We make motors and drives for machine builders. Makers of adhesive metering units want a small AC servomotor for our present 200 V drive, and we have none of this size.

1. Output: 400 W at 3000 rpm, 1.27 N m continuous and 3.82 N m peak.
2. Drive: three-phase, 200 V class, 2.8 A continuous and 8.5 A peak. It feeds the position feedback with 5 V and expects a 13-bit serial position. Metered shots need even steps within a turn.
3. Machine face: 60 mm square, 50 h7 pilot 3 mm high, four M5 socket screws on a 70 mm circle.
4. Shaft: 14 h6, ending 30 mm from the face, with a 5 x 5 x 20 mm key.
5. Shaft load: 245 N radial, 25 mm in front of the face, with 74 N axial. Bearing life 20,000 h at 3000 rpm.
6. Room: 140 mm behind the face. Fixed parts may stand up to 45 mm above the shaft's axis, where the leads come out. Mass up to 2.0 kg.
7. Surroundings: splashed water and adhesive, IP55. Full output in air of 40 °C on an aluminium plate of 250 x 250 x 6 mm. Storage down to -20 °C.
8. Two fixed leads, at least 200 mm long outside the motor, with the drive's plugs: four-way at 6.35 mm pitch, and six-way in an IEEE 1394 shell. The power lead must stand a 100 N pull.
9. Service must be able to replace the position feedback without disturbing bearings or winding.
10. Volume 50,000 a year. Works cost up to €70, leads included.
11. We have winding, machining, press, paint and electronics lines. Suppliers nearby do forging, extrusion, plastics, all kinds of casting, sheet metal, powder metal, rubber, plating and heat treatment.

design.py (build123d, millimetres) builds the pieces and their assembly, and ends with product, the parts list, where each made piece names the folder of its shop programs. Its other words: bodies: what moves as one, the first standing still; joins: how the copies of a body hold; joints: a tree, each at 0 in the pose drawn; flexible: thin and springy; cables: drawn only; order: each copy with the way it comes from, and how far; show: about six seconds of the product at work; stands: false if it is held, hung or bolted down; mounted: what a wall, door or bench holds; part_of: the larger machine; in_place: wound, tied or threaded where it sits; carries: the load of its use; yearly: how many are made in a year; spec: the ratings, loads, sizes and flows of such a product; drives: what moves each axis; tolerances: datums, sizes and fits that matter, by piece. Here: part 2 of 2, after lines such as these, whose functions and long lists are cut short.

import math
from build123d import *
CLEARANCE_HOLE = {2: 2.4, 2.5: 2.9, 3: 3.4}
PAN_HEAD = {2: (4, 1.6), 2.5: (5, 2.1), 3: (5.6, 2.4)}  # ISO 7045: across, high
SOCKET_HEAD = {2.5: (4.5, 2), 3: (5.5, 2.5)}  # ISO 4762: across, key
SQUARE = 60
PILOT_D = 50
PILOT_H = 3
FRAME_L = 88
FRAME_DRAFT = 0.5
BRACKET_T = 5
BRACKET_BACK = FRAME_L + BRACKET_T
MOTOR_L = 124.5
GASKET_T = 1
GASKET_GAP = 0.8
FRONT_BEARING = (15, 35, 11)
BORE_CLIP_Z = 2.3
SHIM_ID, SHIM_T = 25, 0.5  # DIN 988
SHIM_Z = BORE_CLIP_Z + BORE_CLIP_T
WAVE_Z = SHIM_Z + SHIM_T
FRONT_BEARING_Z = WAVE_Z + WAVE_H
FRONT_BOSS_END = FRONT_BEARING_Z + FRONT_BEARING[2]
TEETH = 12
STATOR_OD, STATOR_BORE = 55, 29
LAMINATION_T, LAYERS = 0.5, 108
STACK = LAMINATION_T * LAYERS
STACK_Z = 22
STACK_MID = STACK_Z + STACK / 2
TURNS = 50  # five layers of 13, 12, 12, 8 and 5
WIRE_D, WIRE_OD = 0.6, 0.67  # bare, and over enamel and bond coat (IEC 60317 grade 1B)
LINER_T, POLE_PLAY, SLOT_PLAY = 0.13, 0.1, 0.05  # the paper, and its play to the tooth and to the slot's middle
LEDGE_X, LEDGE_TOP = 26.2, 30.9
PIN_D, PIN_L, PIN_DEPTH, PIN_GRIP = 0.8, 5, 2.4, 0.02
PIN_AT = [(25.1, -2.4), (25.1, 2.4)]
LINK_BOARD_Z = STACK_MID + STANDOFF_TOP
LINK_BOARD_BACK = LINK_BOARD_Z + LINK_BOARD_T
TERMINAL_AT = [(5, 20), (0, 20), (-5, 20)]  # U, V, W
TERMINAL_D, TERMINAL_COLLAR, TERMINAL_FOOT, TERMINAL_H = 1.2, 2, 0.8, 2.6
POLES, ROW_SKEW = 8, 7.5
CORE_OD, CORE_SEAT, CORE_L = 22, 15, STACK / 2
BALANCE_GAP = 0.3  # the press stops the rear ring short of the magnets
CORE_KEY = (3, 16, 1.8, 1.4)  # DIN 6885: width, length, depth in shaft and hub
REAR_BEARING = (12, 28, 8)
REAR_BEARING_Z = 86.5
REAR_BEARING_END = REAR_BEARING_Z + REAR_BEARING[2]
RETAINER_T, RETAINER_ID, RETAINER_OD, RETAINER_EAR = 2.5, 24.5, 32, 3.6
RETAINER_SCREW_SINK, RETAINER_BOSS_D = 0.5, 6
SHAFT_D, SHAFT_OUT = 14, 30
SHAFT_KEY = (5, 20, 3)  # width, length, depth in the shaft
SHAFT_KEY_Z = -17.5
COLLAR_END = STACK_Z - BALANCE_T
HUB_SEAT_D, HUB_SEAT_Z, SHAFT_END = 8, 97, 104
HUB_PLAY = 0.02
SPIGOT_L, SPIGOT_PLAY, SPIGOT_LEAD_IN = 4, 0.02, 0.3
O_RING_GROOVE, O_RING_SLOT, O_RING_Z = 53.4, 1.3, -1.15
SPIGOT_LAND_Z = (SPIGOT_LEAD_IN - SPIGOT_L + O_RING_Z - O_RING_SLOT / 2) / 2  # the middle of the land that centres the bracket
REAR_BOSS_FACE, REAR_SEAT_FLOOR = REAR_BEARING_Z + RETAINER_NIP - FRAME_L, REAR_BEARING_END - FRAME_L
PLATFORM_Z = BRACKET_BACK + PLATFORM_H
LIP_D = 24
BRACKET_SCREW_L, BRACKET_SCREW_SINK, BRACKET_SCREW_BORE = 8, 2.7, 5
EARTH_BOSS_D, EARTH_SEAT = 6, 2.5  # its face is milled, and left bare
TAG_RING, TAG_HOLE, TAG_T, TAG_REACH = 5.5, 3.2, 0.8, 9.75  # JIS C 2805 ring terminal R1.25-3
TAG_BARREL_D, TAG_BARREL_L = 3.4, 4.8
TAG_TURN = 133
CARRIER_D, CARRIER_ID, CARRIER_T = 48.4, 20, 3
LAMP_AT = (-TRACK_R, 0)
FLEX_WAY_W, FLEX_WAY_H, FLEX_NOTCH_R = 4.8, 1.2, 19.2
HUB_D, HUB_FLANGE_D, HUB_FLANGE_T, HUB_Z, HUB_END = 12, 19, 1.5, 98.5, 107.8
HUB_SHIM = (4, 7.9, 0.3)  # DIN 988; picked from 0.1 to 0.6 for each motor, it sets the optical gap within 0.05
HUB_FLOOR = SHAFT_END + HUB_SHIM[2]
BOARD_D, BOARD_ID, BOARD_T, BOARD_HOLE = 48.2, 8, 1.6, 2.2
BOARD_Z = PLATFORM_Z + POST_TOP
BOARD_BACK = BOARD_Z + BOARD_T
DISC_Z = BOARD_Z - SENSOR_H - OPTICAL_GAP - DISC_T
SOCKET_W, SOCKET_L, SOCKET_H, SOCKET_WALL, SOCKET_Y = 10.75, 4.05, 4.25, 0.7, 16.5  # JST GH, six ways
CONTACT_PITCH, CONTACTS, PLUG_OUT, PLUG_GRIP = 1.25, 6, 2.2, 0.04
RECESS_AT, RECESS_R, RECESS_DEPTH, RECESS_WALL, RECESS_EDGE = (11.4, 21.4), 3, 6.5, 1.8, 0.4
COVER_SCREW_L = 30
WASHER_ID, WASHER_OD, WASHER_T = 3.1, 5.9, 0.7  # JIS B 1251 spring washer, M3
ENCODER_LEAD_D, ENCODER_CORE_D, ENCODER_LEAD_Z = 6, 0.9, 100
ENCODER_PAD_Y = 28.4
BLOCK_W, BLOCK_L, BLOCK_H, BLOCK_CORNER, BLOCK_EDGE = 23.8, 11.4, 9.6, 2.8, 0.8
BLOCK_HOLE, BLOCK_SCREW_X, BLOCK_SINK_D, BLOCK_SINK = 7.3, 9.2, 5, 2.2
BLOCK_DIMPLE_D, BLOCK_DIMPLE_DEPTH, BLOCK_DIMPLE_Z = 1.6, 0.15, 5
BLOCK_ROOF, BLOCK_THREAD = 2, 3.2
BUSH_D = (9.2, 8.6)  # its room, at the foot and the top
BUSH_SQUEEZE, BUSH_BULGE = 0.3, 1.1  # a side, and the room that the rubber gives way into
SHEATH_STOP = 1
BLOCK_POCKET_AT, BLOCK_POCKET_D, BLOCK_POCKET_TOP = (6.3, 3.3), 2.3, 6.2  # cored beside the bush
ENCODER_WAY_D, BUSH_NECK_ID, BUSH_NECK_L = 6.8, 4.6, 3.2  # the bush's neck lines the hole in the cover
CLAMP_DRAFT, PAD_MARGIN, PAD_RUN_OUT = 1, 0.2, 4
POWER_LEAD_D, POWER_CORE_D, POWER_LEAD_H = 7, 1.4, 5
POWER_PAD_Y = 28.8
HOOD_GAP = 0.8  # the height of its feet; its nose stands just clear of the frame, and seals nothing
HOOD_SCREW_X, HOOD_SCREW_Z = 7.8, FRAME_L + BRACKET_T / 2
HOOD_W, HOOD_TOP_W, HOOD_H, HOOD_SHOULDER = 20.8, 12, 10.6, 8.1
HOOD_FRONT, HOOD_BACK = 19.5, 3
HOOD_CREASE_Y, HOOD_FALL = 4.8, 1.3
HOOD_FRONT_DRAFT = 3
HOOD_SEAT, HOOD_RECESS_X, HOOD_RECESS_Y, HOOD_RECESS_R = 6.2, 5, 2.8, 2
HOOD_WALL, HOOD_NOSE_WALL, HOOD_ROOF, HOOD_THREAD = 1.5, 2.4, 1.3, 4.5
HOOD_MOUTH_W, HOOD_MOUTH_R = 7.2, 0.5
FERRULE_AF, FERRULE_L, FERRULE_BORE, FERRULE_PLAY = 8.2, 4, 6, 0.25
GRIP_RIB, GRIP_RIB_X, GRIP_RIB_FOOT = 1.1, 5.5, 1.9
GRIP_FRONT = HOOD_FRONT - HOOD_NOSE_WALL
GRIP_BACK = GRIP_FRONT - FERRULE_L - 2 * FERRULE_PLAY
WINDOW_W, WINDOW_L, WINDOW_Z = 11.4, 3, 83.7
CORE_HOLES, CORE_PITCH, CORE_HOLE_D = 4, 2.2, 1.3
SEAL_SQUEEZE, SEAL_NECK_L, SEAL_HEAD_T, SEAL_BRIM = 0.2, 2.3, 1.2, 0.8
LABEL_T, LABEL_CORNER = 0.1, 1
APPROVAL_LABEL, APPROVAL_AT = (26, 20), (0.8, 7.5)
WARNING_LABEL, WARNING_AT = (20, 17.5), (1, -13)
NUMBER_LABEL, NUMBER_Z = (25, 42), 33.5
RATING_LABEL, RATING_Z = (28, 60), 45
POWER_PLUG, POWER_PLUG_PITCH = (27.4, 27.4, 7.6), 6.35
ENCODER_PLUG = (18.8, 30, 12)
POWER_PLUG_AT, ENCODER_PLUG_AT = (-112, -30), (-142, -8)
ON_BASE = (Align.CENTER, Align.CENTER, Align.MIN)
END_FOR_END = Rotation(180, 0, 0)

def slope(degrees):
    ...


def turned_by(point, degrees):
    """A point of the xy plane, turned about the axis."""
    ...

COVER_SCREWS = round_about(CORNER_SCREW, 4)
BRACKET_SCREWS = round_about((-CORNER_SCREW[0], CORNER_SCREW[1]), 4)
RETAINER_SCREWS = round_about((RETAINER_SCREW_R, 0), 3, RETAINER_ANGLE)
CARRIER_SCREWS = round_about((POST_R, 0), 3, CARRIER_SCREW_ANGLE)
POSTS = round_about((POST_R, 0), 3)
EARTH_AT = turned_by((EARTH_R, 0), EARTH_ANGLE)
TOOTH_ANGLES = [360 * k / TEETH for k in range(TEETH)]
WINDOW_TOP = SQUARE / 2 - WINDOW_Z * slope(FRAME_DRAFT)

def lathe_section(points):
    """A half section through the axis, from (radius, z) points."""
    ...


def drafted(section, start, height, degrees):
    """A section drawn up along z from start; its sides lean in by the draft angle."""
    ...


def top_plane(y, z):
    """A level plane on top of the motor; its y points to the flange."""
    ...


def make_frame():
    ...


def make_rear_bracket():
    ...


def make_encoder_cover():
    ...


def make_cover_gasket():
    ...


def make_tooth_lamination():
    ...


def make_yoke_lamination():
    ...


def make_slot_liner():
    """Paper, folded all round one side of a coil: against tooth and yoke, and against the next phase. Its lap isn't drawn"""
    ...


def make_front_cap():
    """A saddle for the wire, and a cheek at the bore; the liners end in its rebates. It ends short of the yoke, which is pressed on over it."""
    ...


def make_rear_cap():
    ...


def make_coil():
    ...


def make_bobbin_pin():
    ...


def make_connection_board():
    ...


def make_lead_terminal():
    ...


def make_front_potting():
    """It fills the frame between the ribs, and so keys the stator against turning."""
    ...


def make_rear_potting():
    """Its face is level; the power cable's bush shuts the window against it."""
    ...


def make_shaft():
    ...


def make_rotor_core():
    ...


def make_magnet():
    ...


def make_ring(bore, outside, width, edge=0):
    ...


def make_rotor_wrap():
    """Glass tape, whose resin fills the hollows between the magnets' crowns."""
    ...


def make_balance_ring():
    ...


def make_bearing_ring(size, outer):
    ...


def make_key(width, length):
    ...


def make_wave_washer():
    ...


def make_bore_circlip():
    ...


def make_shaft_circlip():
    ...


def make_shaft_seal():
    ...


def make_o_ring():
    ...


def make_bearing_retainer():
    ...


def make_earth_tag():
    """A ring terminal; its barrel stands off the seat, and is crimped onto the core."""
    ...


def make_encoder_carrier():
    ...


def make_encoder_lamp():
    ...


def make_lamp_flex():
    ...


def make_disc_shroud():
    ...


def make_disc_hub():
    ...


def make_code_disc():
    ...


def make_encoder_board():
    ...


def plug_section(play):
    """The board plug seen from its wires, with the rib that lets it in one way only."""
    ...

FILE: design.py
def make_board_socket():
    with BuildPart() as socket:
        Box(SOCKET_W, SOCKET_L, SOCKET_H, align=(Align.CENTER, Align.MAX, Align.MIN))
        extrude(plug_section(0), SOCKET_L - SOCKET_WALL, dir=(0, -1, 0), mode=Mode.SUBTRACT)
    return socket.part


def make_board_plug():
    with BuildPart() as plug:
        extrude(plug_section(-PLUG_GRIP), SOCKET_L - SOCKET_WALL, dir=(0, -1, 0))
        extrude(plug_section(-PLUG_GRIP), PLUG_OUT, dir=(0, 1, 0))
        with Locations(Plane(origin=(0, PLUG_OUT, SOCKET_H / 2), x_dir=(1, 0, 0), z_dir=(0, 1, 0))), GridLocations(CONTACT_PITCH, 0, CONTACTS, 1):
            Hole(ENCODER_CORE_D / 2 + 0.05, PLUG_OUT)
    return plug.part


def block_sinks():
    """The recesses for the encoder clamp's screw heads, which run out at its ends."""
    with BuildSketch(Plane.XY.offset(BLOCK_H - BLOCK_SINK)) as sinks:
        with GridLocations(2 * BLOCK_SCREW_X + BLOCK_SINK_D, 0, 2, 1):
            SlotCenterToCenter(BLOCK_SINK_D, BLOCK_SINK_D)
    return sinks.sketch


def make_encoder_clamp():
    room = BLOCK_H - BLOCK_ROOF
    with BuildPart() as clamp:
        with BuildSketch(Plane.XY.offset(GASKET_GAP)):
            RectangleRounded(BLOCK_W, BLOCK_L, BLOCK_CORNER)
        extrude(amount=BLOCK_H - GASKET_GAP, taper=CLAMP_DRAFT)
        fillet(clamp.faces().sort_by(Axis.Z)[-1].edges(), BLOCK_EDGE)
        extrude(block_sinks(), BLOCK_SINK, mode=Mode.SUBTRACT)
        back = BLOCK_L / 2 - (BLOCK_DIMPLE_Z - GASKET_GAP) * slope(CLAMP_DRAFT)
        with Locations(Location((0, -back, BLOCK_DIMPLE_Z), (-90, 0, 0))):
            Cone(BLOCK_DIMPLE_D / 2 + 2 * BLOCK_DIMPLE_DEPTH, BLOCK_DIMPLE_D / 2 - 2 * BLOCK_DIMPLE_DEPTH, 2 * BLOCK_DIMPLE_DEPTH, mode=Mode.SUBTRACT)
        with Locations((0, 0, GASKET_GAP)):
            Cone(BUSH_D[0] / 2, BUSH_D[1] / 2, room - GASKET_GAP, align=ON_BASE, mode=Mode.SUBTRACT)  # its taper squeezes the bush
        Hole(BLOCK_HOLE / 2)
        with Locations((0, 0, GASKET_GAP)), GridLocations(2 * BLOCK_POCKET_AT[0], 2 * BLOCK_POCKET_AT[1], 2, 2):
            Cone(BLOCK_POCKET_D / 2, BLOCK_POCKET_D / 2 - BLOCK_POCKET_TOP * slope(CLAMP_DRAFT), BLOCK_POCKET_TOP - GASKET_GAP, align=ON_BASE, mode=Mode.SUBTRACT)
        with GridLocations(2 * BLOCK_SCREW_X, 0, 2, 1):
            Cylinder(PAN_HEAD[2][0] / 2, GASKET_GAP, align=ON_BASE)
            Cone(CLEARANCE_HOLE[2] / 2 + 0.07, CLEARANCE_HOLE[2] / 2, BLOCK_H - BLOCK_SINK, align=ON_BASE, mode=Mode.SUBTRACT)
    return clamp.part


def make_encoder_bush():
    bore, foot, room = ENCODER_LEAD_D / 2, BUSH_D[0] / 2 + BUSH_SQUEEZE, BLOCK_H - BLOCK_ROOF - GASKET_GAP
    height = room - BUSH_BULGE
    top = foot - (BUSH_D[0] - BUSH_D[1]) / 2 * height / room
    way, neck, tip = BUSH_NECK_ID / 2, ENCODER_WAY_D / 2, -GASKET_GAP - BUSH_NECK_L
    with BuildPart() as bush:
        revolve(lathe_section([(way, tip), (neck - 0.3, tip), (neck, tip + 0.6), (neck, 0), (foot, 0), (top, height), (bore, height), (bore, SHEATH_STOP), (way, SHEATH_STOP)]), Axis.Z)
    return bush.part


def make_encoder_clamp_gasket():
    with BuildPart() as gasket:
        with BuildSketch():
            RectangleRounded(BLOCK_W, BLOCK_L, BLOCK_CORNER)
            Circle(ENCODER_WAY_D / 2, mode=Mode.SUBTRACT)
            with GridLocations(2 * BLOCK_SCREW_X + BLOCK_SINK_D, 0, 2, 1):
                SlotCenterToCenter(BLOCK_SINK_D, PAN_HEAD[2][0] + 0.4, mode=Mode.SUBTRACT)
        extrude(amount=GASKET_T)
    return gasket.part


def hood_prism(inset, roof, y0, y1, front_draft=CLAMP_DRAFT):
    """The power clamp's bevelled shape from y0 to y1, or the room inside it."""
    half, top, shoulder = HOOD_W / 2 - inset, HOOD_H - roof, HOOD_SHOULDER - inset / 2 - roof / 4
    side = [(half, HOOD_GAP), (half - shoulder * slope(CLAMP_DRAFT), shoulder), (HOOD_TOP_W / 2 - inset / 4, top)]
    with BuildPart() as prism:
        with BuildSketch(Plane.XZ.offset(-y0)):
            Polygon(*side, *[(-x, z) for x, z in reversed(side)], align=None)
        extrude(amount=y1 - y0, dir=(0, 1, 0))
        with BuildSketch(Plane.YZ):
            Polygon((y0, HOOD_GAP), (y1, HOOD_GAP), (y1 - HOOD_H * slope(front_draft), HOOD_H + HOOD_GAP), (y0 + HOOD_H * slope(CLAMP_DRAFT), HOOD_H + HOOD_GAP), align=None)
        extrude(amount=HOOD_W, both=True, mode=Mode.INTERSECT)
    return prism.part


def hood_corner(side, grow=0):
    """A back corner of the power clamp, where one of its screws sits."""
    with BuildSketch() as corner:
        with Locations((side * (HOOD_RECESS_X + HOOD_W / 4 - grow), HOOD_RECESS_Y - HOOD_W / 4 + grow)):
            RectangleRounded(HOOD_W / 2, HOOD_W / 2, HOOD_RECESS_R)
    return corner.sketch


def arch(width, floor):
    """A round-headed opening about the power lead, from the floor up."""
    lean = (POWER_LEAD_H - floor) * slope(CLAMP_DRAFT)
    with BuildSketch(Plane.XZ) as opening:
        with Locations((0, POWER_LEAD_H)):
            Circle(width / 2)
        Polygon((-width / 2 - lean, floor), (width / 2 + lean, floor), (width / 2, POWER_LEAD_H), (-width / 2, POWER_LEAD_H), align=None)
    return opening.sketch


def hood_ribs():
    """Two ribs along the clamp: they centre the ferrule, whose flats lie between roof and frame, and keep the bush in its window."""
    foot, root = GRIP_RIB / 2, GRIP_RIB / 2 + (HOOD_H - GRIP_RIB_FOOT) * slope(CLAMP_DRAFT / 2)
    with BuildPart() as ribs:
        with BuildSketch(Plane.XZ):
            with GridLocations(2 * GRIP_RIB_X, 0, 2, 1):
                Polygon((-foot, GRIP_RIB_FOOT), (foot, GRIP_RIB_FOOT), (root, HOOD_H), (-root, HOOD_H), align=None)
        extrude(amount=HOOD_FRONT, dir=(0, 1, 0))
    return ribs.part


def make_power_clamp():
    with BuildPart() as clamp:
        add(hood_prism(0, 0, -HOOD_BACK, HOOD_FRONT, HOOD_FRONT_DRAFT))
        with BuildSketch(Plane.YZ):
            Polygon((HOOD_CREASE_Y, HOOD_H), (-HOOD_BACK, HOOD_H), (-HOOD_BACK, HOOD_H - HOOD_FALL), align=None)
        extrude(amount=HOOD_W, both=True, mode=Mode.SUBTRACT)
        add([drafted(hood_corner(side), HOOD_SEAT, HOOD_H, -CLAMP_DRAFT) for side in (-1, 1)], mode=Mode.SUBTRACT)
        # rooms for the ferrule and for the cores, and a cored pocket between the screws
        for y0, y1 in ((GRIP_BACK, GRIP_FRONT), (HOOD_RECESS_Y + HOOD_WALL, GRIP_BACK - GRIP_RIB)):
            add(hood_prism(HOOD_WALL, HOOD_ROOF, y0, y1) - hood_ribs(), mode=Mode.SUBTRACT)
        with BuildSketch(Plane.XY.offset(HOOD_GAP)):
            with Locations((0, HOOD_WALL - HOOD_BACK)):
                RectangleRounded(2 * (HOOD_RECESS_X - HOOD_WALL), HOOD_BACK + HOOD_RECESS_Y - HOOD_WALL, 0.8, align=(Align.CENTER, Align.MIN))
        extrude(amount=HOOD_H - HOOD_FALL - HOOD_ROOF - HOOD_GAP, taper=CLAMP_DRAFT, mode=Mode.SUBTRACT)
        extrude(Pos(0, GRIP_BACK - 2 * GRIP_RIB, 0) * arch(HOOD_MOUTH_W, HOOD_GAP), HOOD_FRONT, dir=(0, 1, 0), mode=Mode.SUBTRACT)
        fillet([edge for edge in clamp.edges() if edge.center().Y > HOOD_FRONT - 1 and abs(edge.center().X) < HOOD_MOUTH_W / 2 + 0.5
                and HOOD_GAP + 1 < edge.center().Z < HOOD_H - 1], HOOD_MOUTH_R)
        # two broad feet on the bracket
        foot = HOOD_W / 2 - HOOD_RECESS_X + HOOD_WALL
        with GridLocations(HOOD_W - foot, 0, 2, 1):
            Box(foot, BRACKET_T - 2 * PAD_MARGIN, HOOD_GAP, align=ON_BASE)
        with GridLocations(2 * HOOD_SCREW_X, 0, 2, 1):
            Cone(CLEARANCE_HOLE[2.5] / 2 + 0.06, CLEARANCE_HOLE[2.5] / 2, HOOD_SEAT, align=ON_BASE, mode=Mode.SUBTRACT)
    return clamp.part


def make_lead_ferrule():
    """As crimped; its bore is pressed into the sheath."""
    with BuildPart() as ferrule:
        with BuildSketch(Plane.XZ):
            RegularPolygon(FERRULE_AF / 2, 6, major_radius=False)
            Circle(FERRULE_BORE / 2, mode=Mode.SUBTRACT)
        extrude(amount=FERRULE_L / 2, both=True)
    return ferrule.part


def make_power_bush():
    """Its head lies on the frame, at z = 0."""
    with BuildPart() as bush:
        with BuildSketch():
            SlotOverall(WINDOW_W + 2 * SEAL_SQUEEZE, WINDOW_L + 2 * SEAL_SQUEEZE)
        extrude(amount=-SEAL_NECK_L)
        chamfer(bush.faces().sort_by(Axis.Z)[0].edges(), 1.5 * SEAL_SQUEEZE)
        with BuildSketch():
            SlotOverall(WINDOW_W + 2 * SEAL_BRIM, WINDOW_L + 2 * SEAL_BRIM)
        extrude(amount=SEAL_HEAD_T)
        with GridLocations(CORE_PITCH, 0, CORE_HOLES, 1):
            Hole(CORE_HOLE_D / 2)
    return bush.part


def make_label(size):
    with BuildPart() as label:
        with BuildSketch():
            RectangleRounded(*size, LABEL_CORNER)
        extrude(amount=LABEL_T)
    return label.part


def make_approval_label():
    return make_label(APPROVAL_LABEL)


def make_warning_label():
    return make_label(WARNING_LABEL)


def make_number_label():
    return make_label(NUMBER_LABEL)


def make_rating_label():
    return make_label(RATING_LABEL)


def screw_shank(d, length):
    tip = 0.12 * d
    return [(0, -length), (d / 2 - tip, -length), (d / 2, tip - length), (d / 2, 0)]


def make_pan_screw(d, length):
    across, high = PAN_HEAD[d]
    with BuildPart() as screw:
        with BuildSketch(Plane.XZ):
            with BuildLine():
                Polyline((0.28 * across, high), (0, high), *screw_shank(d, length), (across / 2, 0), (across / 2, 0.45 * high))
                RadiusArc((across / 2, 0.45 * high), (0.28 * across, high), -0.8 * high)
            make_face()
        revolve(axis=Axis.Z)
        for plane in (Plane.XZ, Plane.YZ):  # the cross recess
            with BuildSketch(plane):
                Polygon((-0.28 * across, high), (-0.08 * across, 0.3 * high), (0.08 * across, 0.3 * high), (0.28 * across, high), align=None)
            extrude(amount=0.06 * across, both=True, mode=Mode.SUBTRACT)
    return screw.part


def make_socket_screw(d, length):
    across, key = SOCKET_HEAD[d]
    with BuildPart() as screw:
        revolve(lathe_section([*screw_shank(d, length), (across / 2, 0), (across / 2, 0.9 * d), (across / 2 - 0.08 * d, d), (0, d)]), Axis.Z)
        with BuildSketch(Plane.XY.offset(d)):
            RegularPolygon(key / 2, 6, major_radius=False)
        extrude(amount=-0.55 * d, mode=Mode.SUBTRACT)
    return screw.part


def make_spring_washer():
    with BuildPart() as washer:
        add(make_ring(WASHER_ID, WASHER_OD, WASHER_T))
        with Locations(Location((WASHER_OD / 2, 0, WASHER_T / 2), (30, 0, 0))):
            Box(WASHER_OD / 2, 0.25, 4 * WASHER_T, mode=Mode.SUBTRACT)
    return washer.part


def make_power_plug():
    """Four shrouded pins, two latches and a key; the lead enters at y = 0."""
    width, length, height = POWER_PLUG
    with BuildPart() as plug:
        Box(width, length / 2, height, align=(Align.CENTER, Align.MAX, Align.MIN))
        with BuildSketch(Plane.XZ.offset(length / 2)):
            with Locations((0, height / 2)), GridLocations(POWER_PLUG_PITCH, 0, 4, 1):
                Circle(2.7)
            with Locations((1.5 * POWER_PLUG_PITCH, height / 2)):
                Rectangle(5.4, 5.4)
            with Locations((0, height / 2)), GridLocations(POWER_PLUG_PITCH, 0, 4, 1):
                Circle(1.9, mode=Mode.SUBTRACT)
        extrude(amount=length / 2)
        for side in (-1, 1):
            with BuildSketch(Plane.XY.offset(height / 4)):
                Polygon(*[(side * (width / 2 + x), y) for x, y in ((0, -6), (2.6, -6), (2.6, -20), (3.6, -20), (2.2, -24), (1.4, -24), (1.4, -9), (0, -9))], align=None)
            extrude(amount=height / 2, dir=(0, 0, 1))
    return plug.part


def make_encoder_plug():
    """A six-way shell with two cut corners in a moulded hood; the lead enters at y = 0."""
    width, length, height = ENCODER_PLUG
    with BuildPart() as plug:
        with Locations((0, -6, 0)):
            Box(width, length - 6, height, align=(Align.CENTER, Align.MAX, Align.MIN))
        fillet(plug.edges().filter_by(Axis.Y), 2.5)
        with BuildSketch(Plane.XZ):
            with Locations((0, height / 2)):
                Circle(4.5)
        extrude(amount=6)
        with BuildSketch(Plane.XZ.offset(length)) as shell:
            with Locations((0, height / 2)):
                Rectangle(11.3, 6.2)
            chamfer(shell.vertices().group_by(Axis.X)[-1], 1.8)
            with Locations((-0.5, height / 2)):
                Rectangle(8, 3, mode=Mode.SUBTRACT)
        extrude(amount=7)
    return plug.part


MOTOR = Location((0, 0, SQUARE / 2), (90, 0, 0))
FRONT, BACK, UP = [0, 1, 0], [0, -1, 0], [0, 0, 1]
TURNED_OVER = Rotation(0, 180, 0)


def at(z, xy=(0, 0), angle=0):
    return MOTOR * Location((*xy, z), (0, 0, angle))


def on_top(y, z, x=0):
    return MOTOR * top_plane(y, z).location * Pos(x, 0, 0)


def on_frame_side(angle, z):
    """A place on one of the frame's drafted flats; 0 is the top."""
    return at(0, angle=angle) * top_plane(SQUARE / 2, 0).location * Rotation(FRAME_DRAFT, 0, 0) * Pos(0, -z, 0)


def spot(x, y, z):
    """A point in motor coordinates, as the product has it."""
    return [x, -z, y + SQUARE / 2]


if __name__ == "__main__":
    tooth_lamination, yoke_lamination = make_tooth_lamination(), make_yoke_lamination()
    front_cap, rear_cap, slot_liner = make_front_cap(), make_rear_cap(), make_slot_liner()
    coil, bobbin_pin, lead_terminal = make_coil(), make_bobbin_pin(), make_lead_terminal()
    rotor_core, magnet, balance_ring = make_rotor_core(), make_magnet(), make_balance_ring()
    short_socket_screw, retainer_screw = make_socket_screw(2.5, BRACKET_SCREW_L), make_socket_screw(2.5, 12)
    board_screw, block_screw, hood_screw = make_pan_screw(2, 6), make_pan_screw(2, 10), make_pan_screw(2.5, 10)
    cover_screw, spring_washer = make_pan_screw(3, COVER_SCREW_L), make_spring_washer()
    layers = [at(STACK_Z + k * LAMINATION_T) for k in range(LAYERS)]
    teeth = [at(STACK_MID, angle=a) for a in TOOTH_ANGLES]
    rows = [at(STACK_Z), at(STACK_Z + STACK) * TURNED_OVER]
    earth = at(FRAME_L + EARTH_SEAT, EARTH_AT, TAG_TURN + 180) * TURNED_OVER
    assembly = Compound(children=[
        at(0) * make_frame(),  # Frame-1
        at(FRAME_L) * make_rear_bracket(),  # Rear bracket-1
        at(FRAME_L + O_RING_Z) * make_o_ring(),  # Bracket O-ring-1
        *[at(BRACKET_BACK - BRACKET_SCREW_SINK, xy) * short_socket_screw for xy in BRACKET_SCREWS],  # Bracket screw, thread lock
        *[place * tooth_lamination for place in layers],  # Stator tooth lamination
        *[place * yoke_lamination for place in layers],  # Stator yoke lamination
        *[place * END_FOR_END * front_cap for place in teeth],  # Front bobbin cap
        *[place * rear_cap for place in teeth],  # Rear bobbin cap
        *[place * side * slot_liner for place in teeth for side in (Location(), END_FOR_END)],  # Slot liner
        *[place * coil for place in teeth],  # Stator coil
        *[place * Pos(x, y, LEDGE_TOP - PIN_DEPTH) * bobbin_pin for place in teeth for x, y in PIN_AT],  # Bobbin pin
        at(LINK_BOARD_Z) * make_connection_board(),  # Connection board-1
        *[at(LINK_BOARD_BACK, xy) * lead_terminal for xy in TERMINAL_AT],  # Lead terminal
        at(0) * make_front_potting(),  # Front potting-1
        at(0) * make_rear_potting(),  # Rear potting-1
        at(0) * make_shaft(),  # Shaft-1
        on_top(SHAFT_D / 2 - SHAFT_KEY[2], SHAFT_KEY_Z) * Rotation(0, 0, 90) * make_key(*SHAFT_KEY[:2]),  # Output key-1
        on_top(CORE_SEAT / 2 - CORE_KEY[2], STACK_MID) * Rotation(0, 0, 90) * make_key(*CORE_KEY[:2]),  # Core key-1
        *[row * rotor_core for row in rows],  # Rotor core
        *[row * Rotation(0, 0, ROW_SKEW / 2 + 360 * k / POLES) * magnet for row in rows for k in range(POLES)],  # Rotor magnet
        *[at(z) * balance_ring for z in (COLLAR_END, STACK_Z + STACK + BALANCE_GAP)],  # Balance ring
        at(STACK_Z) * make_rotor_wrap(),  # Rotor wrap-1
        at(FRONT_BEARING_Z) * make_bearing_ring(FRONT_BEARING, False),  # Front bearing inner ring-1
        at(FRONT_BEARING_Z) * make_bearing_ring(FRONT_BEARING, True),  # Front bearing outer ring-1
        at(WAVE_Z) * make_wave_washer(),  # Wave washer-1
        at(SHIM_Z) * make_ring(SHIM_ID, FRONT_BEARING[1] - 0.1, SHIM_T),  # Shim ring-1
        at(BORE_CLIP_Z) * make_bore_circlip(),  # Bore circlip-1
        at(BORE_CLIP_Z) * TURNED_OVER * make_shaft_seal(),  # Shaft seal-1
        at(REAR_BEARING_Z) * make_bearing_ring(REAR_BEARING, False),  # Rear bearing inner ring-1
        at(REAR_BEARING_Z) * make_bearing_ring(REAR_BEARING, True),  # Rear bearing outer ring-1
        at(REAR_BEARING_END) * make_shaft_circlip(),  # Shaft circlip-1
        at(REAR_BEARING_Z - RETAINER_T) * make_bearing_retainer(),  # Bearing retainer-1
        *[at(PLATFORM_Z - RETAINER_SCREW_SINK, xy) * retainer_screw for xy in RETAINER_SCREWS],  # Retainer screw, thread lock
        earth * make_earth_tag(),  # Earth tag-1
        earth * Pos(0, 0, TAG_T + WASHER_T) * make_pan_screw(3, 6),  # Earth screw-1
        at(PLATFORM_Z) * make_encoder_carrier(),  # Encoder carrier-1
        *[at(PLATFORM_Z + CARRIER_T, xy) * short_socket_screw for xy in CARRIER_SCREWS],  # Carrier screw, thread lock
        at(PLATFORM_Z + FLEX_WAY_H, LAMP_AT) * make_encoder_lamp(),  # Encoder lamp-1
        at(PLATFORM_Z) * make_lamp_flex(),  # Lamp flex-1
        at(PLATFORM_Z + CARRIER_T) * make_disc_shroud(),  # Disc shroud-1
        at(SHAFT_END) * make_ring(*HUB_SHIM),  # Hub shim-1
        at(HUB_FLOOR) * make_disc_hub(),  # Disc hub-1
        at(DISC_Z) * make_code_disc(),  # Encoder code disc-1
        at(HUB_END + WASHER_T) * make_socket_screw(3, 10),  # Hub screw-1
        at(BOARD_Z) * make_encoder_board(),  # Encoder board-1
        *[at(BOARD_BACK, xy) * board_screw for xy in POSTS],  # Board screw, thread lock
        at(BOARD_BACK, (0, SOCKET_Y)) * make_board_socket(),  # Board socket-1
        at(BOARD_BACK, (0, SOCKET_Y)) * make_board_plug(),  # Board plug-1
        at(BRACKET_BACK) * make_cover_gasket(),  # Cover gasket-1
        at(BRACKET_BACK) * make_encoder_cover(),  # Encoder cover-1
        *[place * spring_washer for place in (*[at(MOTOR_L - RECESS_DEPTH, xy) for xy in COVER_SCREWS], at(HUB_END), earth * Pos(0, 0, TAG_T))],  # Spring washer
        *[at(MOTOR_L - RECESS_DEPTH + WASHER_T, xy, 20) * cover_screw for xy in COVER_SCREWS],  # Cover screw
        on_top(ENCODER_PAD_Y, ENCODER_LEAD_Z) * make_encoder_clamp_gasket(),  # Encoder clamp gasket-1
        on_top(ENCODER_PAD_Y + GASKET_GAP, ENCODER_LEAD_Z) * make_encoder_bush(),  # Encoder cable bush-1
        on_top(ENCODER_PAD_Y, ENCODER_LEAD_Z) * make_encoder_clamp(),  # Encoder cable clamp-1
        *[on_top(ENCODER_PAD_Y + BLOCK_H - BLOCK_SINK, ENCODER_LEAD_Z, side * BLOCK_SCREW_X) * block_screw for side in (-1, 1)],  # Encoder clamp screw, thread lock
        on_top(WINDOW_TOP, WINDOW_Z) * make_power_bush(),  # Power cable bush-1
        on_top(POWER_PAD_Y + POWER_LEAD_H, HOOD_SCREW_Z - (GRIP_FRONT + GRIP_BACK) / 2) * make_lead_ferrule(),  # Lead ferrule-1
        on_top(POWER_PAD_Y, HOOD_SCREW_Z) * make_power_clamp(),  # Power cable clamp-1
        *[on_top(POWER_PAD_Y + HOOD_SEAT, HOOD_SCREW_Z, side * HOOD_SCREW_X) * hood_screw for side in (-1, 1)],  # Power clamp screw, thread lock
        at(MOTOR_L, APPROVAL_AT) * make_approval_label(),  # Approval label-1
        at(MOTOR_L, WARNING_AT) * make_warning_label(),  # Warning label-1
        on_frame_side(0, NUMBER_Z) * make_number_label(),  # Number label-1
        on_frame_side(90, RATING_Z) * make_rating_label(),  # Rating label-1
        Location((*POWER_PLUG_AT, 0)) * make_power_plug(),  # Power plug-1
        Location((*ENCODER_PLUG_AT, 0)) * make_encoder_plug(),  # Encoder plug-1
    ])


def copies(name, count):
    return [f"{name}-{k}" for k in range(1, count + 1)]


def put(names, way, travel):
    return {"put": [names] if isinstance(names, str) else names, "from": way, "travel": travel}


def stacked(name):
    first, *rest = copies(name, LAYERS)
    return [{"put": [first]}, *[put(layer, BACK, 5) for layer in rest]]


def bonded(name):
    layers = copies(name, LAYERS)
    return [[a, b, "glue"] for a, b in zip(layers, layers[1:])]


def outward(degrees):
    x, y = turned_by((1, 0), degrees)
    return [x, 0, y]


def cable(d, finish, points):
    return {"d": d, "finish": finish, "through": [["stator", list(p), list(way)] for p, way in points]}


def lead(d, start, start_way, points, end):
    """A sheathed lead that runs straight through its bush, hangs through the points, and runs into its plug on the floor."""
    line = [start, *points, end]
    legs = [Vector(*b) - Vector(*a) for a, b in zip(line, line[1:])]
    ways = [start_way, start_way, *[tuple((a / a.length**2 + b / b.length**2).normalized()) for a, b in zip(legs[1:], legs[2:])], BACK]
    return cable(d, "black rubber", zip(line, ways))


DOWN = [0, 0, -1]
CORE_BEND = 3.2 * POWER_CORE_D
CORE_X = [((CORE_HOLES - 1) / 2 - k) * CORE_PITCH for k in range(CORE_HOLES)]  # U, V, W, earth
POWER_LEAD_Y = POWER_PAD_Y + POWER_LEAD_H
SHEATH_END = HOOD_SCREW_Z - GRIP_BACK + GRIP_RIB
ENCODER_SHEATH_Y = ENCODER_PAD_Y + GASKET_GAP + SHEATH_STOP
EARTH_BARREL = [a + b for a, b in zip(EARTH_AT, turned_by((TAG_REACH, 0), TAG_TURN))]


def heading(x, y, z):
    """A direction in motor coordinates, as the product has it."""
    return [x, -z, y]


def through_bush(x):
    """A power core's way from the sheath's end down through its hole in the bush."""
    return [(spot(x * POWER_CORE_D / CORE_PITCH, POWER_LEAD_Y, SHEATH_END), BACK), (spot(x, POWER_LEAD_Y - CORE_BEND, WINDOW_Z), DOWN), (spot(x, WINDOW_TOP - SEAL_NECK_L, WINDOW_Z), DOWN)]


def phase_core(finish, hole_x, x, y):
    return cable(POWER_CORE_D, finish, [*through_bush(hole_x), (spot(x, y + TERMINAL_D / 2, WINDOW_Z), heading(0.3 * (x - hole_x), -1, 0))])

def earth_core():
    """It lies a third of a turn round the bracket's dish, tacked there with silicone: the slack with which its terminal is screwed on while the bracket lies open."""
    round_dish = [(108, 22.7, WINDOW_Z + 0.4, 0.15), (150, 23, REAR_BEARING_Z, 0.15), (180, 22.3, REAR_BEARING_Z + 1.2, 0.05)]  # angle, radius, z, climb
    return cable(POWER_CORE_D, "#9bc53d plastic", [
        *through_bush(CORE_X[-1]),
        *[(spot(*turned_by((r, 0), angle), z), heading(*turned_by((-0.08, 1), angle), climb)) for angle, r, z, climb in round_dish],
        (spot(*EARTH_BARREL, FRAME_L + EARTH_SEAT - TAG_BARREL_D / 2 - TAG_T / 4), heading(*turned_by((-1, 0), TAG_TURN), 0))])


def encoder_core(finish, x, contact):
    """It loops behind the board, so that the cover comes 50 off before the plug is pulled."""
    bend, run, plug_y = 3.4 * ENCODER_CORE_D, BOARD_D / 2 - 1.3, SOCKET_Y + PLUG_OUT
    pin_x, pin_z = ((CONTACTS + 1) / 2 - contact) * CONTACT_PITCH, BOARD_BACK + SOCKET_H / 2
    loop_x, loop_y, near = 1.3 * x - 9, -2, BOARD_BACK + SOCKET_H
    far = near + 2 * bend
    return cable(ENCODER_CORE_D, finish, [
        (spot(x, ENCODER_SHEATH_Y, ENCODER_LEAD_Z), DOWN), (spot(x, run + bend, ENCODER_LEAD_Z), DOWN), (spot(x, run, ENCODER_LEAD_Z + bend), BACK),
        (spot(1.3 * x - 2, run, BOARD_Z + BOARD_T / 2), heading(-0.6, 0, 1)), (spot(loop_x, SOCKET_Y, near), heading(-0.2, -1, 0)), (spot(loop_x, loop_y, near), DOWN),
        (spot(loop_x, loop_y - bend, near + bend), BACK), (spot(loop_x, loop_y, far), UP), (spot(pin_x, plug_y, far), UP),
        (spot(pin_x, plug_y + (far - pin_z) / 2, (far + pin_z) / 2), FRONT), (spot(pin_x, plug_y, pin_z), DOWN)])


CASTING = {"material": "aluminium A380", "finish": "black paint"}
RUBBER = {"material": "rubber NBR", "finish": "black rubber"}
CAP = {"material": "PPS-GF40", "finish": "#b8a37e plastic"}
LABEL = {"material": "PET", "finish": "white plastic"}
BLACK = "blackened steel"

product = {
    "name": "AC servomotor, 400 W, with encoder and leads",
    "yearly": 50000,
    "pieces": {
        "Frame": {"folder": "frame", **CASTING},
        "Rear bracket": {"folder": "rear_bracket", **CASTING},
        "Encoder cover": {"folder": "encoder_cover", **CASTING},
        "Stator tooth lamination": {"folder": "tooth_lamination", "material": "electrical steel M400-50A", "finish": "steel"},
        "Stator yoke lamination": {"folder": "yoke_lamination", "material": "electrical steel M400-50A", "finish": "steel"},
        "Front bobbin cap": {"folder": "front_cap", **CAP},
        "Rear bobbin cap": {"folder": "rear_cap", **CAP},
        "Connection board": {"folder": "connection_board", "material": "FR4", "finish": "green"},
        "Shaft": {"folder": "shaft", "material": "steel C45", "finish": "bright steel"},
        "Rotor core": {"folder": "rotor_core", "material": "sintered steel", "finish": "steel"},
        "Balance ring": {"folder": "balance_ring", "material": "brass C260", "finish": "brass"},
        "Bearing retainer": {"folder": "bearing_retainer", "material": "steel DC01", "finish": "zinc steel"},
        "Encoder carrier": {"folder": "encoder_carrier", "material": "aluminium A380", "finish": "aluminium"},
        "Disc shroud": {"folder": "disc_shroud", "material": "PC V0", "finish": "black plastic"},
        "Disc hub": {"folder": "disc_hub", "material": "aluminium 6061-T6", "finish": "aluminium"},
        "Encoder board": {"folder": "encoder_board", "material": "FR4", "finish": "green"},
        "Encoder cable clamp": {"folder": "encoder_clamp", "material": "PBT-GF30 V0", "finish": "black plastic"},
        "Power cable clamp": {"folder": "power_clamp", "material": "PBT-GF30 V0", "finish": "black plastic"},
        "Encoder cable bush": {"folder": "encoder_bush", **RUBBER},
        "Power cable bush": {"folder": "power_bush", **RUBBER},
        "Cover gasket": {"folder": "cover_gasket", **RUBBER},
        "Encoder clamp gasket": {"folder": "encoder_clamp_gasket", **RUBBER},
        "Approval label": {"folder": "approval_label", **LABEL},
        "Warning label": {"folder": "warning_label", **LABEL},
        "Number label": {"folder": "number_label", **LABEL},
        "Rating label": {"folder": "rating_label", **LABEL},
        # wire, paper, resin and tape are bought by the reel and the drum; the maker winds, folds and pours them in place
        "Stator coil": {"bought": f"self-bonding enamelled copper wire {WIRE_D} mm, grade 1B, class H, {TURNS} turns wound on the bobbin caps", "material": "copper", "finish": "copper", "grams": 16.7},
        "Slot liner": {"bought": f"aramid insulating paper tape {LINER_T} mm, class H, folded round the coil", "material": "aramid paper", "finish": "#efe6c8 plastic", "grams": 0.15},
        "Bobbin pin": {"bought": "solder pin 0.8 x 5, knurled at its foot", "material": "brass, tinned", "finish": "tinned"},
        "Lead terminal": {"bought": "turret solder terminal 1.2 x 3.6, 10 A", "material": "brass, tinned", "finish": "tinned"},
        # one pour fills both ends and the slots between them; only the two ends are drawn
        "Front potting": {"bought": "epoxy potting resin, class F, poured", "material": "epoxy resin", "finish": "clear"},
        "Rear potting": {"bought": "epoxy potting resin, class F, poured over the board", "material": "epoxy resin", "finish": "clear"},
        "Rotor magnet": {"bought": "NdFeB arc magnet N48SH, crowned, R11 x 2.9 x 27", "material": "neodymium", "finish": "nickel", "grams": 4.66},
        "Rotor wrap": {"bought": "glass-fibre banding tape 0.2 mm with resin, wound on", "material": "glass-epoxy tape", "finish": "clear", "grams": 3.5},
        "Output key": {"bought": "parallel key DIN6885 A 5 x 5 x 20, steel C45", "material": "steel C45", "finish": "bright steel", "grams": 3.71},
        "Core key": {"bought": "parallel key DIN6885 A 3 x 3 x 16, steel C45", "material": "steel C45", "finish": "bright steel", "grams": 1.07},
        # both bearings are sealed and greased for life; balls, cage and seals aren't drawn
        "Front bearing inner ring": {"bought": "BEARING 6202"},
        "Front bearing outer ring": {"bought": "BEARING 6202"},
        "Rear bearing inner ring": {"bought": "BEARING 6001"},
        "Rear bearing outer ring": {"bought": "BEARING 6001"},
        "Wave washer": {"bought": "wave spring washer for bearing 6202, 34.6 x 29 x 0.4, 60 N", "material": "spring steel", "finish": "bright steel", "grams": 0.878, "flexible": True},
        "Shim ring": {"bought": "shim ring 25 x 35 x 0.5, steel, DIN 988", "material": "steel", "finish": "bright steel"},
        "Bore circlip": {"bought": "bore circlip DIN 472 35 x 1.5, groove 37 x 1.6", "material": "spring steel", "finish": "blackened spring steel", "grams": 3.282},
        "Shaft circlip": {"bought": "shaft circlip DIN 471 12 x 1, groove 11.5 x 1.1", "material": "spring steel", "finish": "blackened spring steel", "grams": 0.496},
        # a narrow make of the seal that DIN 3760 lists 7 wide; its lip faces out, toward the oil and water that it keeps from the motor
        "Shaft seal": {"bought": "rotary shaft seal 15 x 35 x 5, type A, FKM", "material": "rubber FKM", "finish": "black rubber", "grams": 7},
        "Bracket O-ring": {"bought": "ORING 53x1"},
        "Earth tag": {"bought": "crimp ring terminal R1.25-3, bare, M3, 0.25 to 1.65 mm2", "material": "copper, tinned", "finish": "tinned", "grams": 0.5},
        "Lead ferrule": {"bought": "crimp ferrule 7.2 x 9.5 x 4, brass, crimped to a hexagon on the lead's sheath", "material": "brass", "finish": "brass"},
        "Hub shim": {"bought": "shim ring 4 x 8 x 0.3, steel, DIN 988", "material": "steel", "finish": "bright steel"},
        "Encoder code disc": {"bought": "optical encoder disc 33.2 x 12.1 x 1, chrome on glass, 2048 lines, index and 8-pole commutation tracks", "material": "glass", "finish": "chrome"},
        "Encoder lamp": {"bought": "infrared LED 850 nm with collimating lens, 4 mm, 1.5 V 20 mA", "material": "plastic", "finish": "clear", "grams": 0.2},
        # its two conductors are drawn as one strip
        "Lamp flex": {"bought": "flat flex jumper, two ways, 4 x 0.2, copper in polyimide", "material": "copper in polyimide", "finish": "#d9821e plastic", "grams": 0.05, "flexible": True},
        "Board socket": {"bought": "JST GH socket SM06B-GHS-TB, six ways, side entry, 1 A", "material": "PA9T, tinned contacts", "finish": "#e0a040 plastic", "grams": 0.3},
        "Board plug": {"bought": "JST GH plug GHR-06V-S with crimp contacts, 1 A", "material": "PBT, tinned contacts", "finish": "#e0a040 plastic", "grams": 0.2},
        "Power plug": {"bought": "four-way power plug with latches, 6.35 mm pitch, 600 V 15 A", "material": "PA66, tinned contacts", "finish": "white plastic", "grams": 8},
        "Encoder plug": {"bought": "six-way shielded encoder plug, IEEE 1394 shell, 1 A", "material": "PBT, gilt contacts", "finish": "black plastic", "grams": 12},
        "Bracket screw, thread lock": {"bought": "ISO4762 M2.5x8", "finish": BLACK},
        "Carrier screw, thread lock": {"bought": "ISO4762 M2.5x8", "finish": BLACK},
        "Retainer screw, thread lock": {"bought": "ISO4762 M2.5x12", "finish": BLACK},
        "Hub screw": {"bought": "ISO4762 M3x10"},
        "Earth screw": {"bought": "ISO7045 M3x6"},
        "Board screw, thread lock": {"bought": "ISO7045 M2x6"},
        "Cover screw": {"bought": "ISO7045 M3x30", "finish": BLACK},
        "Spring washer": {"bought": "spring lock washer M3, JIS B 1251, 3.1 x 5.9 x 0.7", "material": "spring steel", "finish": BLACK},
        "Encoder clamp screw, thread lock": {"bought": "ISO7045 M2x10", "finish": BLACK},
        "Power clamp screw, thread lock": {"bought": "ISO7045 M2.5x10", "finish": BLACK},
    },
    "bodies": {
        "stator": ["Frame-1"],
        "rotor": ["Shaft-1", "Output key-1", "Core key-1", *copies("Rotor core", 2), *copies("Rotor magnet", 2 * POLES), *copies("Balance ring", 2), "Rotor wrap-1",
                  "Front bearing inner ring-1", "Rear bearing inner ring-1", "Shaft circlip-1", "Hub shim-1", "Disc hub-1", "Encoder code disc-1", "Spring washer-5", "Hub screw-1"],
    },
    "joins": [
        # the laminations carry a bonding varnish, and each stack is baked as one
        *bonded("Stator tooth lamination"),
        *bonded("Stator yoke lamination"),
        # the yoke is pressed over the teeth, and shrunk into the frame on a film of epoxy, as a whole stack, not layer by layer
        *[[a, b, "press"] for a, b in zip(copies("Stator tooth lamination", LAYERS), copies("Stator yoke lamination", LAYERS))],
        *[[layer, "Frame-1", "press"] for layer in copies("Stator yoke lamination", LAYERS)],
        *[[f"Stator coil-{k}", f"{end} bobbin cap-{k}", "linked"] for k in range(1, TEETH + 1) for end in ("Front", "Rear")],
        *[[liner, f"Stator coil-{k // 2 + 1}", "glue"] for k, liner in enumerate(copies("Slot liner", 2 * TEETH))],  # the wire's bond coat holds them
        *[join for k, pin in enumerate(copies("Bobbin pin", 2 * TEETH))
          for join in ([pin, f"Rear bobbin cap-{k // 2 + 1}", "press"], [pin, f"Stator coil-{k // 2 + 1}", "solder"], [pin, "Connection board-1", "solder"])],
        *[[terminal, "Connection board-1", "solder"] for terminal in copies("Lead terminal", 3)],
        # the resin is cast against frame, poles and stack, and cures there
        *[[f"{end} potting-1", part, "glue"] for end in ("Front", "Rear") for part in ("Frame-1", *copies(f"{end} bobbin cap", TEETH))],
        ["Front potting-1", "Stator tooth lamination-1", "glue"],
        ["Rear potting-1", f"Stator tooth lamination-{LAYERS}", "glue"],
        *[[part, "Shaft-1", "press"] for part in ("Front bearing inner ring-1", "Rear bearing inner ring-1", "Output key-1", "Core key-1", *copies("Balance ring", 2))],
        # retaining compound takes up the play; the key carries the cores' torque
        *[[part, "Shaft-1", "glue"] for part in copies("Rotor core", 2)],
        *[[name, f"Rotor core-{k // POLES + 1}", "glue"] for k, name in enumerate(copies("Rotor magnet", 2 * POLES))],
        *[["Rotor wrap-1", name, "glue"] for name in copies("Rotor magnet", 2 * POLES)],
        # the circlips are set into their grooves with pliers
        ["Shaft circlip-1", "Shaft-1", "snap"],
        ["Bore circlip-1", "Frame-1", "snap"],
        ["Shaft seal-1", "Frame-1", "press"],  # its rubber case is 0.2 oversize, and is drawn as fitted
        ["Power cable bush-1", "Frame-1", "press"],
        ["Encoder code disc-1", "Disc hub-1", "glue"],  # elastic UV adhesive for 125 C, about 85 Shore A, in the bed only: land and bore stay dry
        ["Disc hub-1", "Shaft-1", "glue"],  # removable locking compound; the hub is set to the magnets before it cures
        ["Encoder lamp-1", "Encoder carrier-1", "glue"],
        ["Disc shroud-1", "Encoder carrier-1", "glue"],
        ["Lamp flex-1", "Encoder lamp-1", "solder"],
        ["Lamp flex-1", "Encoder board-1", "solder"],
        ["Board socket-1", "Encoder board-1", "solder"],
        ["Board plug-1", "Board socket-1", "press"],  # it is held by its contacts and a latch, which a finger frees
        ["Approval label-1", "Encoder cover-1", "glue"],
        ["Warning label-1", "Encoder cover-1", "glue"],
        ["Number label-1", "Frame-1", "glue"],
        ["Rating label-1", "Frame-1", "glue"],
    ],
    "joints": [{"name": "shaft", "type": "hinge", "on": "stator", "moves": "rotor", "at": spot(0, 0, STACK_MID), "axis": FRONT}],
    # Warm, the air gap gives 1.41 N m at 2.8 A and 4 N m at 8.5 A; friction and iron loss take about 0.08 N m off.
    # A phase has 1.6 ohm cold; the rated torque needs 108 V at 3000 rpm. The speed is the rated one, and the motor runs on to 5000 rpm
    # At the rated point it loses about 70 W. On a 250 x 250 x 6 aluminium plate in air of 40 C the winding reaches about 115 C, the frame 105 C and the encoder 100 C.
    "drives": [{"joint": "shaft", "by": ["Stator coil-1", "Rotor magnet-1"], "rated": 1.27, "peak": 3.82, "speed": 18000, "brake": False}],
    # Rails, both from the servo drive in its cabinet, which holds the fuses and the overload trip, and whose emergency stop takes the phases off:
    # - three phases, 200 V class, 2.8 A rated and 8.5 A peak: power plug, lead of 4 x 0.5 mm2 in ETFE, U red, V white and W blue
    #   to the lead terminals, connection board, four coils in series a phase, star point; green-yellow to the earth tag
    # - 5 V, 0.1 A: encoder plug, shielded lead of 4 x 0.13 mm2 (AWG 26), red and black to contacts 1 and 2 of the board socket, encoder board,
    #   and through the flex to the lamp; the position goes back on the RS-485 pair, contacts 5 and 6; the shield ends on the encoder plug's shell
    #   The board's controller sends its own temperature with the position, and the drive trips on it.
    # There is no brake, fan or stop button in the motor.
    "cables": [
        lead(POWER_LEAD_D, spot(0, POWER_LEAD_Y, SHEATH_END), FRONT, [spot(0, POWER_LEAD_Y, HOOD_SCREW_Z - HOOD_FRONT), (-7, -55, 66.5), (-18, -41, 72), (-31, -21, 77), (-38, -2, 64), (-48, 12, 45), (-71, 28, 22), (-98, 20, 8), (-111, -6, 4)],
             (*POWER_PLUG_AT, POWER_PLUG[2] / 2)),
        lead(ENCODER_LEAD_D, spot(0, ENCODER_SHEATH_Y, ENCODER_LEAD_Z), UP, [spot(0, ENCODER_PAD_Y + BLOCK_H, ENCODER_LEAD_Z), (-3, -87, 80.5), (-10, -58, 78.5), (-17, -26, 72), (-24, -3, 64), (-32, 15, 48), (-45, 27, 32), (-71, 41, 13), (-108, 42, 4), (-136, 18, 5)],
             (*ENCODER_PLUG_AT, ENCODER_PLUG[2] / 2)),
        *[phase_core(finish, hole_x, *xy) for finish, hole_x, xy in zip(("red plastic", "white plastic", "blue plastic"), CORE_X, TERMINAL_AT)],
        earth_core(),
        encoder_core("red plastic", 1.5, 1),
        encoder_core("black plastic", 0.5, 2),
        encoder_core("#7fc8f0 plastic", -0.5, 5),
        encoder_core("white plastic", -1.5, 6),
    ],
    "order": [
        {"group": "teeth", "steps": stacked("Stator tooth lamination")},
        {"group": "yoke", "steps": stacked("Stator yoke lamination")},
        # on the winder's mandrel; the liners are folded shut after winding, and a pulse of current bonds the pole into one
        *[{"group": f"pole {k}", "steps": [
            {"put": [f"Rear bobbin cap-{k}"]},
            put([f"Bobbin pin-{2 * k - 1}", f"Bobbin pin-{2 * k}"], BACK, 5),
            put([f"Slot liner-{2 * k - 1}", f"Slot liner-{2 * k}"], FRONT, 5),
            put(f"Front bobbin cap-{k}", FRONT, 5),
            {"put": [f"Stator coil-{k}"], "in_place": "wound"},
        ]} for k in range(1, TEETH + 1)],
        {"group": "stator", "steps": [
            {"put": ["@teeth"]},
            *[put(f"@pole {k}", outward(a), 12) for k, a in enumerate(TOOTH_ANGLES, 1)],
            put("@yoke", FRONT, 62),
            put("Connection board-1", BACK, 5),
            put(copies("Lead terminal", 3), BACK, 5),
        ]},
        {"group": "rotor", "steps": [
            {"put": ["Shaft-1"]},
            put("Balance ring-1", BACK, 90),
            put("Core key-1", UP, 5),
            put("Rotor core-1", BACK, 85),
            put("Rotor core-2", BACK, 60),
            *[put(f"Rotor magnet-{k + 1}", outward(ROW_SKEW / 2 + 360 * k / POLES), 5) for k in range(POLES)],
            *[put(f"Rotor magnet-{POLES + k + 1}", outward(180 - ROW_SKEW / 2 - 360 * k / POLES), 5) for k in range(POLES)],
            put("Balance ring-2", BACK, 30),
            {"put": ["Rotor wrap-1"], "in_place": "wound"},  # then cured, magnetised and balanced
            put(["Front bearing inner ring-1", "Front bearing outer ring-1"], FRONT, 50),
        ]},
        {"group": "bracket", "steps": [
            {"put": ["Rear bracket-1"]},
            put(["Rear bearing inner ring-1", "Rear bearing outer ring-1"], FRONT, 15),
            put("Bearing retainer-1", FRONT, 10),
            put(copies("Retainer screw, thread lock", 3), BACK, 15),
            put("Bracket O-ring-1", FRONT, 10),
            # last, with the bracket lying open beside the frame's end: the terminal is already crimped to its core
            put("Earth tag-1", FRONT, 12),
            put("Spring washer-6", FRONT, 12),
            put("Earth screw-1", FRONT, 15),
        ]},
        {"group": "carrier", "steps": [{"put": ["Encoder carrier-1"]}, put("Encoder lamp-1", FRONT, 10), put("Lamp flex-1", FRONT, 15), put("Disc shroud-1", BACK, 12)]},
        {"group": "disc", "steps": [{"put": ["Disc hub-1"]}, put("Encoder code disc-1", BACK, 5)]},
        {"group": "board", "steps": [{"put": ["Encoder board-1"]}, put("Board socket-1", BACK, 5)]},
        {"group": "cover", "steps": [  # the encoder lead is threaded through these before its contacts go into the board plug
            {"put": ["Encoder cover-1"]},
            put("Encoder clamp gasket-1", UP, 12),
            put("Encoder cable bush-1", UP, 12),
            put("Encoder cable clamp-1", UP, 15),
            put(copies("Encoder clamp screw, thread lock", 2), UP, 15),
        ]},
        {"put": ["Frame-1"]},
        put("@stator", BACK, 75),  # the frame is heated to 180 C
        put("Power cable bush-1", UP, 5),
        {"put": ["Front potting-1"], "in_place": "poured"},  # under vacuum, flange down, round a mandrel; then the stator's bore is ground
        {"put": ["Rear potting-1"], "in_place": "poured"},
        put("Lead ferrule-1", UP, 10),  # on the power lead; the cores are threaded through the bush, and the phases soldered while the frame is open
        put("Power plug-1", UP, 20),  # each plug comes on its lead
        put("@bracket", BACK, 15),
        put(copies("Bracket screw, thread lock", 4), BACK, 15),
        put("@rotor", FRONT, 115),  # on a guide rod through the rear bearing, whose inner ring is backed while the shaft is pressed in
        put("Shaft circlip-1", BACK, 12),
        put("Wave washer-1", FRONT, 40),
        put("Shim ring-1", FRONT, 40),
        put("Bore circlip-1", FRONT, 40),
        put("Shaft seal-1", FRONT, 35),
        put("Power cable clamp-1", UP, 15),
        put(copies("Power clamp screw, thread lock", 2), UP, 15),
        put("@carrier", BACK, 15),
        put(copies("Carrier screw, thread lock", 3), BACK, 20),
        put("Hub shim-1", BACK, 10),  # picked after gauging from the shaft's end to the tops of the posts
        put("@disc", BACK, 15),
        put("Spring washer-5", BACK, 10),
        put("Hub screw-1", BACK, 15),
        put("@board", BACK, 8),  # the flex is soldered while the board lies folded out, and the board swings over on it
        put(copies("Board screw, thread lock", 3), BACK, 10),
        put("Cover gasket-1", BACK, 25),
        put("Encoder plug-1", UP, 20),
        put("Board plug-1", UP, 12),
        put("@cover", BACK, 25),
        put(copies("Spring washer", 4), BACK, 10),
        put(copies("Cover screw", 4), BACK, 40),
        put("Output key-1", UP, 30),
        put(["Approval label-1", "Warning label-1"], BACK, 5),
        put("Number label-1", UP, 15),
        put("Rating label-1", [-1, 0, 0], 5),
    ],
    "show": [{"move": {"shaft": 1080}, "seconds": 3, "steady": True}, {"move": {"shaft": 900}, "seconds": 1}, {"move": {"shaft": 990}, "seconds": 0.7}, {"move": {"shaft": 1440}, "seconds": 1.3}],
    "tolerances": {
        "Frame": {"general": "ISO 2768-mK", "datums": [[0, PILOT_D / 2 + 2, 0], [PILOT_D / 2, 0, -PILOT_H / 2]],
                  "features": [{"at": [PILOT_D / 2, 0, -PILOT_H / 2], "size": "h7", "ra": 1.6}, {"at": [FRONT_BEARING[1] / 2, 0, FRONT_BOSS_END - 5], "size": "H7", "position": 0.02, "ra": 0.8},
                               {"at": [STATOR_OD / 2, 0, STACK_MID], "size": "H7", "position": 0.04, "ra": 1.6}]},
        "Rear bracket": {"general": "ISO 2768-mK", "datums": [[0, -STATOR_OD / 2 - 1, 0], [(STATOR_OD - SPIGOT_PLAY) / 2, 0, SPIGOT_LAND_Z]],
                         "features": [{"at": [(STATOR_OD - SPIGOT_PLAY) / 2, 0, SPIGOT_LAND_Z], "size": "h7"}, {"at": [REAR_BEARING[1] / 2, 0, BRACKET_T / 2], "size": "H7", "position": 0.02, "ra": 0.8},
                                      {"at": [LIP_D / 2, 0, REAR_SEAT_FLOOR + 1], "size": "H7", "position": 0.02}]},
        "Shaft": {"general": "ISO 2768-mK", "datums": [[REAR_BEARING[0] / 2 + 0.7, 0, REAR_BEARING_Z], [REAR_BEARING[0] / 2, 0, REAR_BEARING_END - 3]],
                  "features": [{"at": [SHAFT_D / 2, 0, SHAFT_KEY_Z], "size": "h6", "position": 0.02, "ra": 0.8}, {"at": [FRONT_BEARING[0] / 2, 0, FRONT_BOSS_END - 5], "size": "h5", "ra": 0.4},
                               {"at": [REAR_BEARING[0] / 2, 0, REAR_BEARING_END - 3], "size": "h5", "ra": 0.4}, {"at": [(HUB_SEAT_D - HUB_PLAY) / 2, 0, SHAFT_END - 3], "size": "h6", "position": 0.01}]},
    },
    "carries": [{"on": ["Shaft-1"], "newtons": 245}],
    "stands": False,
    "mounted": ["Frame-1"],
    "part_of": "adhesive metering unit",
    "spec": {
        "grams": 1774,
        "volts": 200,
        "watts": 400,
        "ip": 55,
        "rpm": 3000,
        "mates": [["Frame-1", "PCD 70"]],
        "loads": [{"on": "Shaft-1", "newtons": 245, "way": DOWN, "at": spot(0, 0, 5 - SHAFT_OUT)}, {"on": "Shaft-1", "newtons": 74, "way": BACK, "at": spot(0, 0, -SHAFT_OUT)},
                  {"joint": "shaft", "newton_metres": 3.82}],
    },
}
